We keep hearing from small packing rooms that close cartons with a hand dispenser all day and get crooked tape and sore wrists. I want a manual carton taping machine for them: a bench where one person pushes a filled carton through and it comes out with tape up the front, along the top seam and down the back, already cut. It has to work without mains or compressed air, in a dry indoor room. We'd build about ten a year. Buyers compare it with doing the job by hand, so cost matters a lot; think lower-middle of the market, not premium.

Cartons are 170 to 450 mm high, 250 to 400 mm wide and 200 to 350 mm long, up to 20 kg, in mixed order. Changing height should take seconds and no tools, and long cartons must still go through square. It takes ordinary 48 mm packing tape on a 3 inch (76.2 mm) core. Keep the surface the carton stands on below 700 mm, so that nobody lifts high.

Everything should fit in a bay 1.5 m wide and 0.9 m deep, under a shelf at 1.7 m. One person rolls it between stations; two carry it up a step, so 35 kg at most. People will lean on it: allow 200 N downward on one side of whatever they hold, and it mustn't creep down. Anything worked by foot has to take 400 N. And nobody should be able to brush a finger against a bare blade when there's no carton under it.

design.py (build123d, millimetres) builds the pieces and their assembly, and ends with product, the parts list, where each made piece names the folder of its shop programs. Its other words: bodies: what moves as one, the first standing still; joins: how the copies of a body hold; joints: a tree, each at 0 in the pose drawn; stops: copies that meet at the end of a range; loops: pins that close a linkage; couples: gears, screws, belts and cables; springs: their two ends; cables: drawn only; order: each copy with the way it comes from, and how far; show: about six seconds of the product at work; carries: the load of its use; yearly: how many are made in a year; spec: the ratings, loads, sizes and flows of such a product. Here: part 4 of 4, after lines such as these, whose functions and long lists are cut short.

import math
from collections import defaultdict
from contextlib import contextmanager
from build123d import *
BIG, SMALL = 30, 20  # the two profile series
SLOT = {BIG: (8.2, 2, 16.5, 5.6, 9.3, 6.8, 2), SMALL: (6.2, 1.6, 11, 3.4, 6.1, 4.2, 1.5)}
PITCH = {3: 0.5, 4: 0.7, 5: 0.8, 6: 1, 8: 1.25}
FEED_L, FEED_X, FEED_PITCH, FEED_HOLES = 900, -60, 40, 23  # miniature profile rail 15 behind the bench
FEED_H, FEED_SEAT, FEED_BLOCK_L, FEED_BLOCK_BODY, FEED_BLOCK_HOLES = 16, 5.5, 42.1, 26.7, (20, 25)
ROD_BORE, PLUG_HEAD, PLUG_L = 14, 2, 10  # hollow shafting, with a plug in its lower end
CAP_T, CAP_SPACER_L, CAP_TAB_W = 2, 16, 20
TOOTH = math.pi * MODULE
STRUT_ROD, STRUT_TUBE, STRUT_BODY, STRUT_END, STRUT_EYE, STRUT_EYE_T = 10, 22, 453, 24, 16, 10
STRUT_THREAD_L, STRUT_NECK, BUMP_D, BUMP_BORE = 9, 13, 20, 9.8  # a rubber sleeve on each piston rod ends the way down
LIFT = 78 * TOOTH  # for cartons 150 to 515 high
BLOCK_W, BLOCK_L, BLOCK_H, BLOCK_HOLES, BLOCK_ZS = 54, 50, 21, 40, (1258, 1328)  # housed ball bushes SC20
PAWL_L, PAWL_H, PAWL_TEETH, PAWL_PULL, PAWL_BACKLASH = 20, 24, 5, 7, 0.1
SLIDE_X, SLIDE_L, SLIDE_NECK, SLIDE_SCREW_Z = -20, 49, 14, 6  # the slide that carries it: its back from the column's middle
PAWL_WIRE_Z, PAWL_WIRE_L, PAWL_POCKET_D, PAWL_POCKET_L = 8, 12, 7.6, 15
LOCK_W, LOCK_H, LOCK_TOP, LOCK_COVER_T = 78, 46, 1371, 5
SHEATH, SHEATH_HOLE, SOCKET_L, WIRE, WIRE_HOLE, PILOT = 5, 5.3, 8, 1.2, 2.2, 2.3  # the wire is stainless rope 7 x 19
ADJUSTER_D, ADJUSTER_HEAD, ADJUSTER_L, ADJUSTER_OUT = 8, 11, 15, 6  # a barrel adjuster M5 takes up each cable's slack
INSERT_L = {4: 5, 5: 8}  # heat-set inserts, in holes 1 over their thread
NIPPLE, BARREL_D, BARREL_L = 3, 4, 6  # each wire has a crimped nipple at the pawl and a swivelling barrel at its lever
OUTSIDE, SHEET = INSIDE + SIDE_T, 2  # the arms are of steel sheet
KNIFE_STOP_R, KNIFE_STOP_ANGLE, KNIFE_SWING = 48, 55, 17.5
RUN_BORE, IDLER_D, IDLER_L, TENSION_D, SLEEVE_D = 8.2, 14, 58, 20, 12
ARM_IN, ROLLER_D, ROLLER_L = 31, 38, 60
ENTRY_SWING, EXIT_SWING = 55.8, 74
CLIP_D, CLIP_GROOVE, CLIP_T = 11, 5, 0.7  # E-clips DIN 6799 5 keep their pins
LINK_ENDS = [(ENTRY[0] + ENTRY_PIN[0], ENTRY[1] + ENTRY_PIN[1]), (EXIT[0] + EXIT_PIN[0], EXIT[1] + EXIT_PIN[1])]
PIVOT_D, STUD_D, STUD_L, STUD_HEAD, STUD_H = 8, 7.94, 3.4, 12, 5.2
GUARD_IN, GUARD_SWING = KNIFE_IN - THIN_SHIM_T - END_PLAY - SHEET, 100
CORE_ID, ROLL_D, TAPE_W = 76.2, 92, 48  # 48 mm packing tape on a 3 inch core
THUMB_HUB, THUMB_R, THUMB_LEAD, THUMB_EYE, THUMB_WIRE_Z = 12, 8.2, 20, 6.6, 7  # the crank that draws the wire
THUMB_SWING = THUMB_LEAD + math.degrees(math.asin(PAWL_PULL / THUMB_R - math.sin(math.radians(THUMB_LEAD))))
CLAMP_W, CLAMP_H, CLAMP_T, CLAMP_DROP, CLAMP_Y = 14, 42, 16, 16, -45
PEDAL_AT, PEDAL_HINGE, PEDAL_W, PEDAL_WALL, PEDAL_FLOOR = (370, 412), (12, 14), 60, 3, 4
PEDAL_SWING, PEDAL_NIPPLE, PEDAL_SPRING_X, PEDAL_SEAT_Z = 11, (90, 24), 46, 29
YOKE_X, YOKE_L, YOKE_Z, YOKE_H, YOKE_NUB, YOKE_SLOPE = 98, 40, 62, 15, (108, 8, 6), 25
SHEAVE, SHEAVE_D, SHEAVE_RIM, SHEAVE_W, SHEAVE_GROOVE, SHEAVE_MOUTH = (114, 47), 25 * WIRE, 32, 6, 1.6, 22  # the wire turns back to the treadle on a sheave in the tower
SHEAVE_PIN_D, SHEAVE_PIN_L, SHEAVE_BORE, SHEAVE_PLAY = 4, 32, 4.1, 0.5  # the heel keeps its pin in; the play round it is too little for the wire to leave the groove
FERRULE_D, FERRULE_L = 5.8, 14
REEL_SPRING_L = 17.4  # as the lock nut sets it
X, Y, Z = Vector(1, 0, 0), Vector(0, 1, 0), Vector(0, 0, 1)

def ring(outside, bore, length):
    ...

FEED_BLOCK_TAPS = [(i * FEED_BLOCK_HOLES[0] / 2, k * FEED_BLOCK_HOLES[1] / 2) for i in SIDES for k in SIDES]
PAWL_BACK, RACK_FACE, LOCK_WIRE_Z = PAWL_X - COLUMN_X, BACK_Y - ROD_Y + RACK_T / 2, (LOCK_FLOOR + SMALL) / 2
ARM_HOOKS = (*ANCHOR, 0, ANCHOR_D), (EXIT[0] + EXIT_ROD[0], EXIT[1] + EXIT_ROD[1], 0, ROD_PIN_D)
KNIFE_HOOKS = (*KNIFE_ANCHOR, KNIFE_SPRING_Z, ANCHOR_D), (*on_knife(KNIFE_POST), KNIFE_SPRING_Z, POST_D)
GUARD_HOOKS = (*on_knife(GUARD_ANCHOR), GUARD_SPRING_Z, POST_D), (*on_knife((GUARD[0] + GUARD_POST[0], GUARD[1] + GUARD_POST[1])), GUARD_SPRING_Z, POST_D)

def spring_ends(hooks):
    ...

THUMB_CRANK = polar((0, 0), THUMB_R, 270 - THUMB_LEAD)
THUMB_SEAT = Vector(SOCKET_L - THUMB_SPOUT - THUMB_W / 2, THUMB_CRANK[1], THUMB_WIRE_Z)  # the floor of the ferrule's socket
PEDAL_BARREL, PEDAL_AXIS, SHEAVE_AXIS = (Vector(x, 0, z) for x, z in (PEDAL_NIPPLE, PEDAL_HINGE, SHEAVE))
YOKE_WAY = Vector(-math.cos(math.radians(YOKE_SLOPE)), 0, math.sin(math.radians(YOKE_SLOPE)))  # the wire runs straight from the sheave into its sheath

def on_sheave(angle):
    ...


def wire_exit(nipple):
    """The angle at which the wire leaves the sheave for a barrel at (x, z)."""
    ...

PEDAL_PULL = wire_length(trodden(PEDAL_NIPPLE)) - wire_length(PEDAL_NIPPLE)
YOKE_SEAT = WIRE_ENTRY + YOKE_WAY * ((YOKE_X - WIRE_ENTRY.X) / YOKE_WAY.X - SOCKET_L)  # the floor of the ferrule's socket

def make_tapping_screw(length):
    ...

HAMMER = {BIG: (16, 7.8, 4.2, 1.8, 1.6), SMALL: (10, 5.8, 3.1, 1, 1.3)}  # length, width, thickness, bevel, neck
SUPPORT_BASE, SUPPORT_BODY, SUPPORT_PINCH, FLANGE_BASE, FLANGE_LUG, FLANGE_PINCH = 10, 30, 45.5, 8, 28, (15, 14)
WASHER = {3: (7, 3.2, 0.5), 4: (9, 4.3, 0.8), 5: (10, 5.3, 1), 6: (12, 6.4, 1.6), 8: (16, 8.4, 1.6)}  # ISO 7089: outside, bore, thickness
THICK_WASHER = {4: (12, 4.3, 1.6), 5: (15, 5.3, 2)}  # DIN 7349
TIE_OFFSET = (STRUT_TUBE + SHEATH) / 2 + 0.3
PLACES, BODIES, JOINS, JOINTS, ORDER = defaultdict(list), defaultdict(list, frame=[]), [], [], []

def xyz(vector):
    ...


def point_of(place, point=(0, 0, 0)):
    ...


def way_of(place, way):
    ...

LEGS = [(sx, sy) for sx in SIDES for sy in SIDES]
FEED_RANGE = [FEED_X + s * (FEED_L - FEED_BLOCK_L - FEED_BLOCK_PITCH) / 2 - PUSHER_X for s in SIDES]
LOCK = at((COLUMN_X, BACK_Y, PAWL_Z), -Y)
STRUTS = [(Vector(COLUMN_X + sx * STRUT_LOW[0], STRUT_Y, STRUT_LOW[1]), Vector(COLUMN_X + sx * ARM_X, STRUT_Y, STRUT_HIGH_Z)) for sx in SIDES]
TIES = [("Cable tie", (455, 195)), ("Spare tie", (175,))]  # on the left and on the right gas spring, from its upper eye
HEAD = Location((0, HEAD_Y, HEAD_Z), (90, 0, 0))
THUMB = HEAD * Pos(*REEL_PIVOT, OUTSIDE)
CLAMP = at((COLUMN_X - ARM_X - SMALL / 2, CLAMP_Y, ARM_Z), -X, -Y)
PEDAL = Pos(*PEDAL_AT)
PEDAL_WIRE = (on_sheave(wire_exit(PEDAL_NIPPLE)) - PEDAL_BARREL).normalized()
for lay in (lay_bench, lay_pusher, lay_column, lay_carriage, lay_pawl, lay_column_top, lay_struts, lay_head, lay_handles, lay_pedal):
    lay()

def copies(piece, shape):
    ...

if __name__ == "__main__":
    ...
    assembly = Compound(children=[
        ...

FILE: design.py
        *copies("Tapping screw 2.9x16", make_tapping_screw(16)),  # Tapping screw 2.9x16
        *copies("Thick washer M4", ring(*THICK_WASHER[4])),  # Thick washer M4
        *copies("Thick washer M5", ring(*THICK_WASHER[5])),  # Thick washer M5
        *copies("Washer M3", ring(*WASHER[3])),  # Washer M3
        *copies("Washer M5", ring(*WASHER[5])),  # Washer M5
        *copies("Washer M6", ring(*WASHER[6])),  # Washer M6
        *copies("Washer M8", ring(*WASHER[8])),  # Washer M8
    ])

# ================================================================ product
PROFILE, PLATE, STEEL, SHEET_STEEL = "aluminium 6063-T6", "aluminium 6061-T6", "mild steel S235", "steel DC01"
MADE = [
    (PROFILE, "aluminium", ["Leg", "Outrigger", "Outrigger foot", "Long rail", "Side rail", "Rear post", "Pusher rail", "Pusher post", "Top bar", "Cross bar", "Upright", "Arm", "Brace", "Flap bar"]),
    (PLATE, "#6a6c6c paint", ["Foot cap"]),
    ("aluminium 7075-T6", "aluminium", ["Pusher plate"]),
    (PLATE, "aluminium", ["Lane cup", "Shaft sleeve", "Foot plate", "Middle standoff", "Carriage plate", "Lower gusset", "Upper gusset", "Front plate", "Rear plate",
                          "Head spacer", "Brush bar", "Tension roller", "Roller core"]),
    ("acrylic", "white plastic", ["Main panel", "End panel"]),
    ("PC", "clear", ["Clear plate"]),
    ("acetal (POM)", "white plastic", ["Glide pad", "Feed stop", "Tape idler", "Guide roller"]),
    ("acetal (POM)", "black plastic", ["Reel hub", "Sheave"]),
    ("hardened shaft steel", "chrome", ["Guide rod", "Clutch shaft"]),
    ("steel C45", "blackened steel", ["Rack", "Pawl"]),
    ("stainless steel 303", "steel", ["Head shaft", "Roller axle", "Guide pin", "Pedal pin", "Spring anchor", "Knife anchor", "Strut pin", "Foot pin", "Stop pin", "Reel stud"]),
    (SHEET_STEEL, "zinc steel", ["Entry cheek", "Exit cheek", "Entry web", "Arm link", "Front knife cheek", "Rear knife cheek", "Blade holder", "Guard ear",
                                 "Guard plate", "Reel arm"]),
    (STEEL, "zinc steel", ["Arm hub", "Spring rod", "Knife post", "Spring post", "Guard post"]),
    ("brass C360", "brass", ["Pivot stud"]),
    ("stainless steel 304", "steel", ["Tape finger"]),
    ("stainless spring steel 301", "steel", ["Reel leaf"]),
    ("tool steel O1", "steel", ["Blade"]),
    ("spring steel", "steel", ["Pawl spring", "Arm spring", "Knife spring", "Guard spring", "Reel spring", "Pedal spring"]),
    ("rubber", "black rubber", ["Top buffer", "Bump stop", "Stop pad", "Roller tyre"]),
    ("TPU", "black rubber", ["Knife buffer"]),
    ("felt", "grey felt", ["Felt ring"]),
    ("PETG", "#f0642a plastic", ["Pawl housing", "Pawl cover", "Pedal heel", "Cable head"]),
    ("PETG", "#b3202c plastic", ["Thumb lever"]),
    ("PETG", "black plastic", ["Thumb housing", "Pawl slide"]),
    ("PETG", "#55585a plastic", ["Pedal base", "Treadle"]),
    ("PETG", "grey plastic", ["Cable clamp"]),
]
STANDARDS = {"Cap screw": "ISO4762", "Button screw": "ISO7380", "Black screw": "ISO7380", "Sunk screw": "ISO10642", "Black sunk screw": "ISO10642", "Hexagon bolt": "ISO4017",
             "Tapping screw": "TAPPING", "Nut": "ISO4032", "Lock nut": "ISO7040", "Washer": "ISO7089"}


def thread(d, start, end, male=False):
    return {"male": male, "d": d, "pitch": PITCH[d], "from": list(start), "to": list(end)}


def bought(name, material, finish, grams, *threads, **words):
    return {"bought": name, "material": material, "finish": finish, "grams": grams, **({"threads": list(threads)} if threads else {}), **words}


def hammer(size, d, grams):
    return bought(f"hammer nut for profile {size}, slot {round(SLOT[size][0])}, M{d}, steel", "steel", "zinc steel", grams, thread(d, (0, 0, HAMMER[size][4]), (0, 0, -HAMMER[size][2])))


CASTOR = "swivel castor 50 x 20, stem M8 x 15, brake, 40 kg"
FEED = f"profile rail miniature 15, {FEED_L} long, with two standard carriages, 4.61 kN each"
STRUT = "gas spring 10/22, stroke 400, threaded ends M8, filled to 55 N"
STRUT_THREAD = thread(8, (0, 0, STRUT_END), (0, 0, STRUT_END - STRUT_THREAD_L), male=True)
PIECES = {piece: {"folder": piece.lower().replace(" ", "_"), "material": material, "finish": finish} for material, finish, pieces in MADE for piece in pieces}
for piece in PLACES:
    kind, _, size = piece.rpartition(" ")
    if kind in STANDARDS:
        PIECES[piece] = {"bought": f"{STANDARDS[kind]} {size}", "finish": "blackened steel" if kind.startswith("Black") else "zinc steel"}
PIECES["Reel leaf"]["flexible"] = True
PIECES.update({
    "Hammer nut 30 M6": hammer(BIG, 6, 3.2),
    "Hammer nut 30 M5": hammer(BIG, 5, 3.5),
    "Hammer nut 30 M3": hammer(BIG, 3, 3.9),
    "Hammer nut 20 M5": hammer(SMALL, 5, 1),
    "Sliding nut": bought("sliding nut for profile 20, slot 6, M6, steel", "steel", "zinc steel", 2.5, thread(6, (0, 0, 1), (0, 0, -3.5))),
    "Corner bracket 30": bought("die-cast corner bracket 35 x 35 x 28 for profile 30", "aluminium", "grey paint", 25),
    "Corner bracket 20": bought("die-cast corner bracket 28 x 28 x 20 for profile 20", "aluminium", "grey paint", 11),
    "Large washer M6": bought("large or penny washer ISO7093 M6, 18 x 1.6, zinc steel", "steel", "zinc steel", 2.79),
    "Large washer M8": bought("large or penny washer ISO7093 M8, 24 x 2, zinc steel", "steel", "zinc steel", 6.23),
    "Thick washer M4": bought("thick washer DIN 7349 M4, 12 x 1.6, zinc steel", "steel", "zinc steel", 1.2),
    "Thick washer M5": bought("thick washer DIN 7349 M5, 15 x 2, zinc steel", "steel", "zinc steel", 2.4),
    "Shim ring": bought("shim ring 8 x 14 x 1, steel, DIN 988", "steel", "steel", 0.814),
    "Thin shim ring": bought("shim ring 8 x 14 x 0.5, steel, DIN 988", "steel", "steel", 0.407),
    "Cap spacer": bought(f"aluminium round spacer M5 x {CAP_SPACER_L}, plain, outside 10", "aluminium", "aluminium", 2.4),
    "Limiter M4x25": bought("spacer sleeve 6 x 4.3 x 25, zinc steel", "steel", "zinc steel", 2.7),
    "Limiter M5x5": bought("spacer sleeve 8 x 5.3 x 5, zinc steel", "steel", "zinc steel", 1.1),
    "Limiter M5x25": bought("spacer sleeve 8 x 5.3 x 25, zinc steel", "steel", "zinc steel", 5.5),
    "Castor head": bought(CASTOR, "steel", "black paint", 34, thread(8, (0, 0, 0), (0, 0, 15), male=True)),
    "Castor fork": bought(CASTOR, "steel", "black paint", 72),
    "Castor wheel": bought(CASTOR, "polyurethane", "black plastic", 32),
    "Feed rail": bought(FEED, "steel", "steel", 954),
    "Feed block": bought(FEED, "steel", "steel", 59, *[thread(3, (x, y, FEED_H), (x, y, FEED_H - 4)) for x, y in FEED_BLOCK_TAPS]),
    "Rod plug": bought(f"push-in plug for a bore of {ROD_BORE}, polyethylene", "polyethylene", "black plastic", 1.5),
    "Rod support": bought("shaft support SK20, slit, with M5 pinch screw", "aluminium", "aluminium", 70, thread(5, (0, 0, SUPPORT_PINCH), (-SUPPORT_BODY / 2, 0, SUPPORT_PINCH))),
    "Flange support": bought("flanged shaft support SHF20, slit, with M5 pinch screw", "aluminium", "aluminium", 45, thread(5, (0, *FLANGE_PINCH), (-FLANGE_LUG / 2, *FLANGE_PINCH))),
    "Ball bush block": bought("housed linear ball bush 20, block 54 x 50 x 41, 882 N", "aluminium", "aluminium", 255,
                              *[thread(6, (sx * BLOCK_HOLES / 2, sy * BLOCK_HOLES / 2, 0), (sx * BLOCK_HOLES / 2, sy * BLOCK_HOLES / 2, 12)) for sx, sy in LEGS]),
    "Gas spring tube": bought(STRUT, "steel", "black paint", 320, STRUT_THREAD),
    "Gas spring rod": bought(STRUT, "steel", "chrome", 285, STRUT_THREAD),
    "Gas spring eye": bought("screw-on eye M8, hole 8.1, 10 thick", "zinc", "zinc steel", 20, thread(8, (0, 0, STRUT_END), (0, 0, STRUT_END - STRUT_THREAD_L - 2))),
    **{tie: bought("cable tie 3.6 x 140, nylon, 180 N", "pa66", "white plastic", 0.71, flexible=True) for tie, _ in TIES},
    "Handle": bought("side handle with hand guard, steel stud M6 x 20", "PA6", "black plastic", 88, thread(6, (0, 0, 0), (0, 0, -SMALL), male=True)),
    "Brush": bought("strip brush 60 long, nylon bristles", "PA6", "black plastic", 14),
    "Bearing outer ring": {"bought": "BEARING 608"},
    "Bearing inner ring": {"bought": "BEARING 608"},
    "Flanged bush": bought("flanged sintered bush 8 x 12 x 8, flange 16 x 2", "bronze", "bronze", 4.48),
    "Plain bush": bought("sintered bronze bush 8 x 12 x 12", "bronze", "bronze", 4.98),
    "Roller clutch": bought("drawn cup roller clutch HF0812, 8 x 12 x 12", "steel", "steel", 3.5),
    "E-clip": {"bought": f"DIN6799 {CLIP_GROOVE}"},
    **{f"Insert M{d}x{length}": {"bought": f"INSERT M{d}x{length}"} for d, length in INSERT_L.items()},
    "Cable adjuster": bought("barrel adjuster M5 x 15 for 5 mm Bowden sheath", "aluminium", "black paint", 1.6, thread(5, (0, 0, 0), (0, 0, -ADJUSTER_L), male=True)),
    "Wire nipple": bought(f"crimp nipple 3 x 3 for {WIRE} mm Bowden wire", "brass", "brass", 0.14),
    "Barrel nipple": bought(f"solderless barrel nipple 4 x 6 for {WIRE} mm Bowden wire", "brass", "brass", 0.6),
    "Ferrule": bought("end cap for 5 mm Bowden sheath, nickel-plated brass", "brass", "chrome", 0.8),
    "Black ferrule": bought("end cap for 5 mm Bowden sheath, black brass", "brass", "black paint", 0.8),
    "Sheave pin": {"bought": f"ISO2338 {SHEAVE_PIN_D}x{SHEAVE_PIN_L}"},
    "Tape roll": bought("packing tape 48 mm on a 3 inch card core", "card", "#dfe3c4 plastic", 90, prop=True),
})


def route(frame, body, *points):
    """Points of a cable, each with its way, in the product's coordinates."""
    return [[body, xyz(point_of(frame, point)), xyz(way_of(frame, way).normalized())] for point, way in points]


def bowden(start, way, level):
    """A sheath along way to its adjuster in the pawl's housing, and in it the wire from start to the pawl's slide."""
    mouth = -LOCK_W / 2 - ADJUSTER_OUT - ADJUSTER_HEAD
    way = way + route(LOCK, "carriage", ((mouth - 5, level, LOCK_WIRE_Z), X), ((mouth + SOCKET_L, level, LOCK_WIRE_Z), X))
    return [{"d": SHEATH, "finish": "black rubber", "through": way},
            {"d": WIRE, "finish": "steel", "through": start + way + route(LOCK, "pawl", ((SLIDE_X + PAWL_WIRE_L + NIPPLE, level, LOCK_WIRE_Z), X))}]


WORLD, IN_FERRULE = Location(), (0.5, FERRULE_L + 2)
SHEAVE_WRAP = [wire_exit(PEDAL_NIPPLE) * (1 - k / 4) + (90 - YOKE_SLOPE) * k / 4 for k in range(5)]
# There is no electric supply: a hand lowers the head and pushes the carton, and two Bowden cables draw the pawl.
CABLES = [
    *bowden(route(PEDAL, "treadle", (PEDAL_BARREL - PEDAL_WIRE * BARREL_D / 2, PEDAL_WIRE))
            + route(PEDAL, "frame", *[(on_sheave(angle), on_sheave(angle + 90) - SHEAVE_AXIS) for angle in SHEAVE_WRAP]),
            route(PEDAL, "frame", *[(YOKE_SEAT + YOKE_WAY * along, YOKE_WAY) for along in IN_FERRULE])
            + route(WORLD, "frame", ((436, 410, 87), (-1, -0.1, 0.55)), ((386, 400, 111), (-1, -0.1, 0.28)), ((261, 380, 150), (-1, -0.1, 0.32)),
                    ((97, 365, 231), (-1, -0.1, 0.58)), ((-41, 350, 346), (-0.7, -0.1, 0.8)))
            + route(WORLD, "strut 1", ((-101, 331, 595), (0.03, 0, 1)))
            + [point for place in PLACES["Cable tie"] for point in route(place, "strut 1", ((TIE_OFFSET, 0, 0), Z))]
            + route(WORLD, "carriage", ((-92, 298, 1172), (0.6, -0.5, 1)), ((-52, 282, 1230), (0.2, 0, 1))),
            -PAWL_WIRE_Z),
    *bowden(route(THUMB, "thumb lever", ((THUMB_CRANK[0] + BARREL_D / 2, THUMB_CRANK[1], THUMB_WIRE_Z), -X)),
            route(THUMB, "carriage", *[(THUMB_SEAT - X * along, -X) for along in IN_FERRULE])
            + route(WORLD, "carriage", ((-1, -110, 1239), (-1, 0, -0.1)), ((-89, -112, 1236), -X), ((-121, -86, 1218), (0, 1, -0.7)))
            + route(CLAMP, "carriage", *[((s * CLAMP_W / 2, -CLAMP_DROP, CLAMP_T / 2), -X) for s in (1, -1)])
            + route(WORLD, "carriage", ((-114, 70, 1236), (0, 1, 0.45)), ((-89, 168, 1274), (1, 1, 0.3)), ((-66, 236, 1322), (0.2, 1, 0.9)), ((-38, 270, 1346), (1, 0.4, 0))),
            PAWL_WIRE_Z),
]


def hooked(copy_name, hooks, first, second):
    start, end = (xyz(point_of(HEAD, point)) for point in spring_ends(hooks))
    return {"copy": copy_name, "from": [first, start], "to": [second, end]}


def seated(piece, length, first, second):
    place = PLACES[piece][0]
    return {"copy": f"{piece}-1", "from": [first, xyz(place.position)], "to": [second, xyz(point_of(place, (0, 0, length)))]}


def stop(name, value, first, second):
    return {"joint": name, "at": value, "between": [first, second]}


def taped(length):
    """How far the reel and the tape's rollers have turned when so much tape is drawn off."""
    rollers = (("reel", ROLL_D, -1), ("upper idler", IDLER_D, 1), ("tension roller", TENSION_D, -1), ("lower idler", IDLER_D, 1), ("wrap roller", IDLER_D, -1),
               ("guide roller", IDLER_D, -1), ("entry roller", ROLLER_D, 1))
    return {name: round(way * math.degrees(2 * length / diameter)) for name, diameter, way in rollers}


PEDAL_DOWN, PEDAL_UP = {"pedal": PEDAL_SWING, "sheave": round(math.degrees(2 * PEDAL_PULL / SHEAVE_D))}, {"pedal": 0, "sheave": 0}
SHOW_TEETH = 67
product = {
    "name": "Manual carton taping machine",
    "yearly": 10,
    "pieces": PIECES,
    "bodies": dict(BODIES),
    "joins": JOINS,
    "joints": JOINTS,
    "stops": [
        stop("lift", 0, "Ball bush block-2", "Top buffer-1"), stop("lift", -LIFT, "Gas spring tube-1", "Bump stop-1"),
        stop("feed", FEED_RANGE[0], "Feed block-1", "Feed stop-1"), stop("feed", FEED_RANGE[1], "Feed block-2", "Feed stop-2"),
        stop("entry arm", 0, "Exit cheek-1", "Stop pad-1"), stop("entry arm", ENTRY_SWING, "Entry cheek-1", "Shaft sleeve-3"),
        stop("knife", 0, "Rear knife cheek-1", "Knife buffer-1"), stop("knife", KNIFE_SWING, "Rear knife cheek-1", "Knife buffer-1"),
        stop("guard", 0, "Guard ear-1", "Blade holder-1"), stop("guard", GUARD_SWING, "Guard ear-2", "Spring post-2"),
        stop("pedal", 0, "Treadle-1", "Cable head-1"), stop("pedal", PEDAL_SWING, "Treadle-1", "Pedal base-1"),
    ],
    "loops": [{"between": ["link", "exit arm"], "at": xyz(point_of(HEAD, (*LINK_ENDS[1], -ARM_IN - SHEET - STUD_L / 2))), "axis": [0, 1, 0]},
              *[{"between": [f"strut rod {k}", "frame"], "at": xyz(low), "axis": [0, 1, 0]} for k, (low, _) in enumerate(STRUTS, 1)]],
    "couples": [{"follows": "pawl", "drive": "pedal", "ratio": PEDAL_PULL / PEDAL_SWING, "cable": True},
                {"follows": "thumb lever", "drive": "pawl", "ratio": THUMB_SWING / PAWL_PULL, "cable": True}],
    "springs": [hooked("Arm spring-1", ARM_HOOKS, "carriage", "exit arm"), hooked("Knife spring-1", KNIFE_HOOKS, "carriage", "knife"),
                hooked("Guard spring-1", GUARD_HOOKS, "knife", "guard"), seated("Pawl spring", PAWL_PULL + PAWL_POCKET_L, "carriage", "pawl"),
                seated("Pedal spring", PEDAL_SEAT_Z - PEDAL_FLOOR, "frame", "treadle"), seated("Reel spring", REEL_SPRING_L, "carriage", "carriage")],
    "cables": CABLES,
    "order": ORDER,
    "show": [
        {"move": {**PEDAL_DOWN, "feed": -240}, "seconds": 0.5},
        {"move": {"lift": -SHOW_TEETH * TOOTH}, "seconds": 1},
        {"move": PEDAL_UP, "seconds": 0.2},
        {"move": {"feed": -140}, "seconds": 0.35, "steady": True},
        {"move": {"feed": -25, "entry arm": ENTRY_SWING, "knife": 15, **taped(70)}, "seconds": 0.45, "steady": True},
        {"move": {"feed": 40, "knife": KNIFE_SWING, "guard": GUARD_SWING, **taped(135)}, "seconds": 0.25, "steady": True},
        {"move": {"feed": 350, "exit roller": 800, **taped(445)}, "seconds": 1, "steady": True},
        {"move": {"feed": 380, "exit roller": 890, "knife": 0}, "seconds": 0.1, "steady": True},
        {"move": {"feed": 400, "exit roller": 950, "guard": 0}, "seconds": 0.1, "steady": True},
        {"move": {"feed": 520, "exit roller": 1100, "entry arm": 0}, "seconds": 0.5},
        {"move": PEDAL_DOWN, "seconds": 0.2},
        {"move": {"lift": 0, "feed": 0}, "seconds": 1.1},
        {"move": PEDAL_UP, "seconds": 0.2},
    ],
    "carries": [{"on": ["Main panel-1"], "newtons": 200}],
    "spec": {
        "size": [None, None, 1466],
        "grams": 28800,
        "work": [{"drive": "pedal", "by": "foot", "out": "pawl", "travel": 6, "newtons": 20}],
        "loads": [{"on": "Handle-1", "newtons": 200, "way": [0, 0, -1]}, {"joint": "pedal", "newtons": 400}],
    },
}
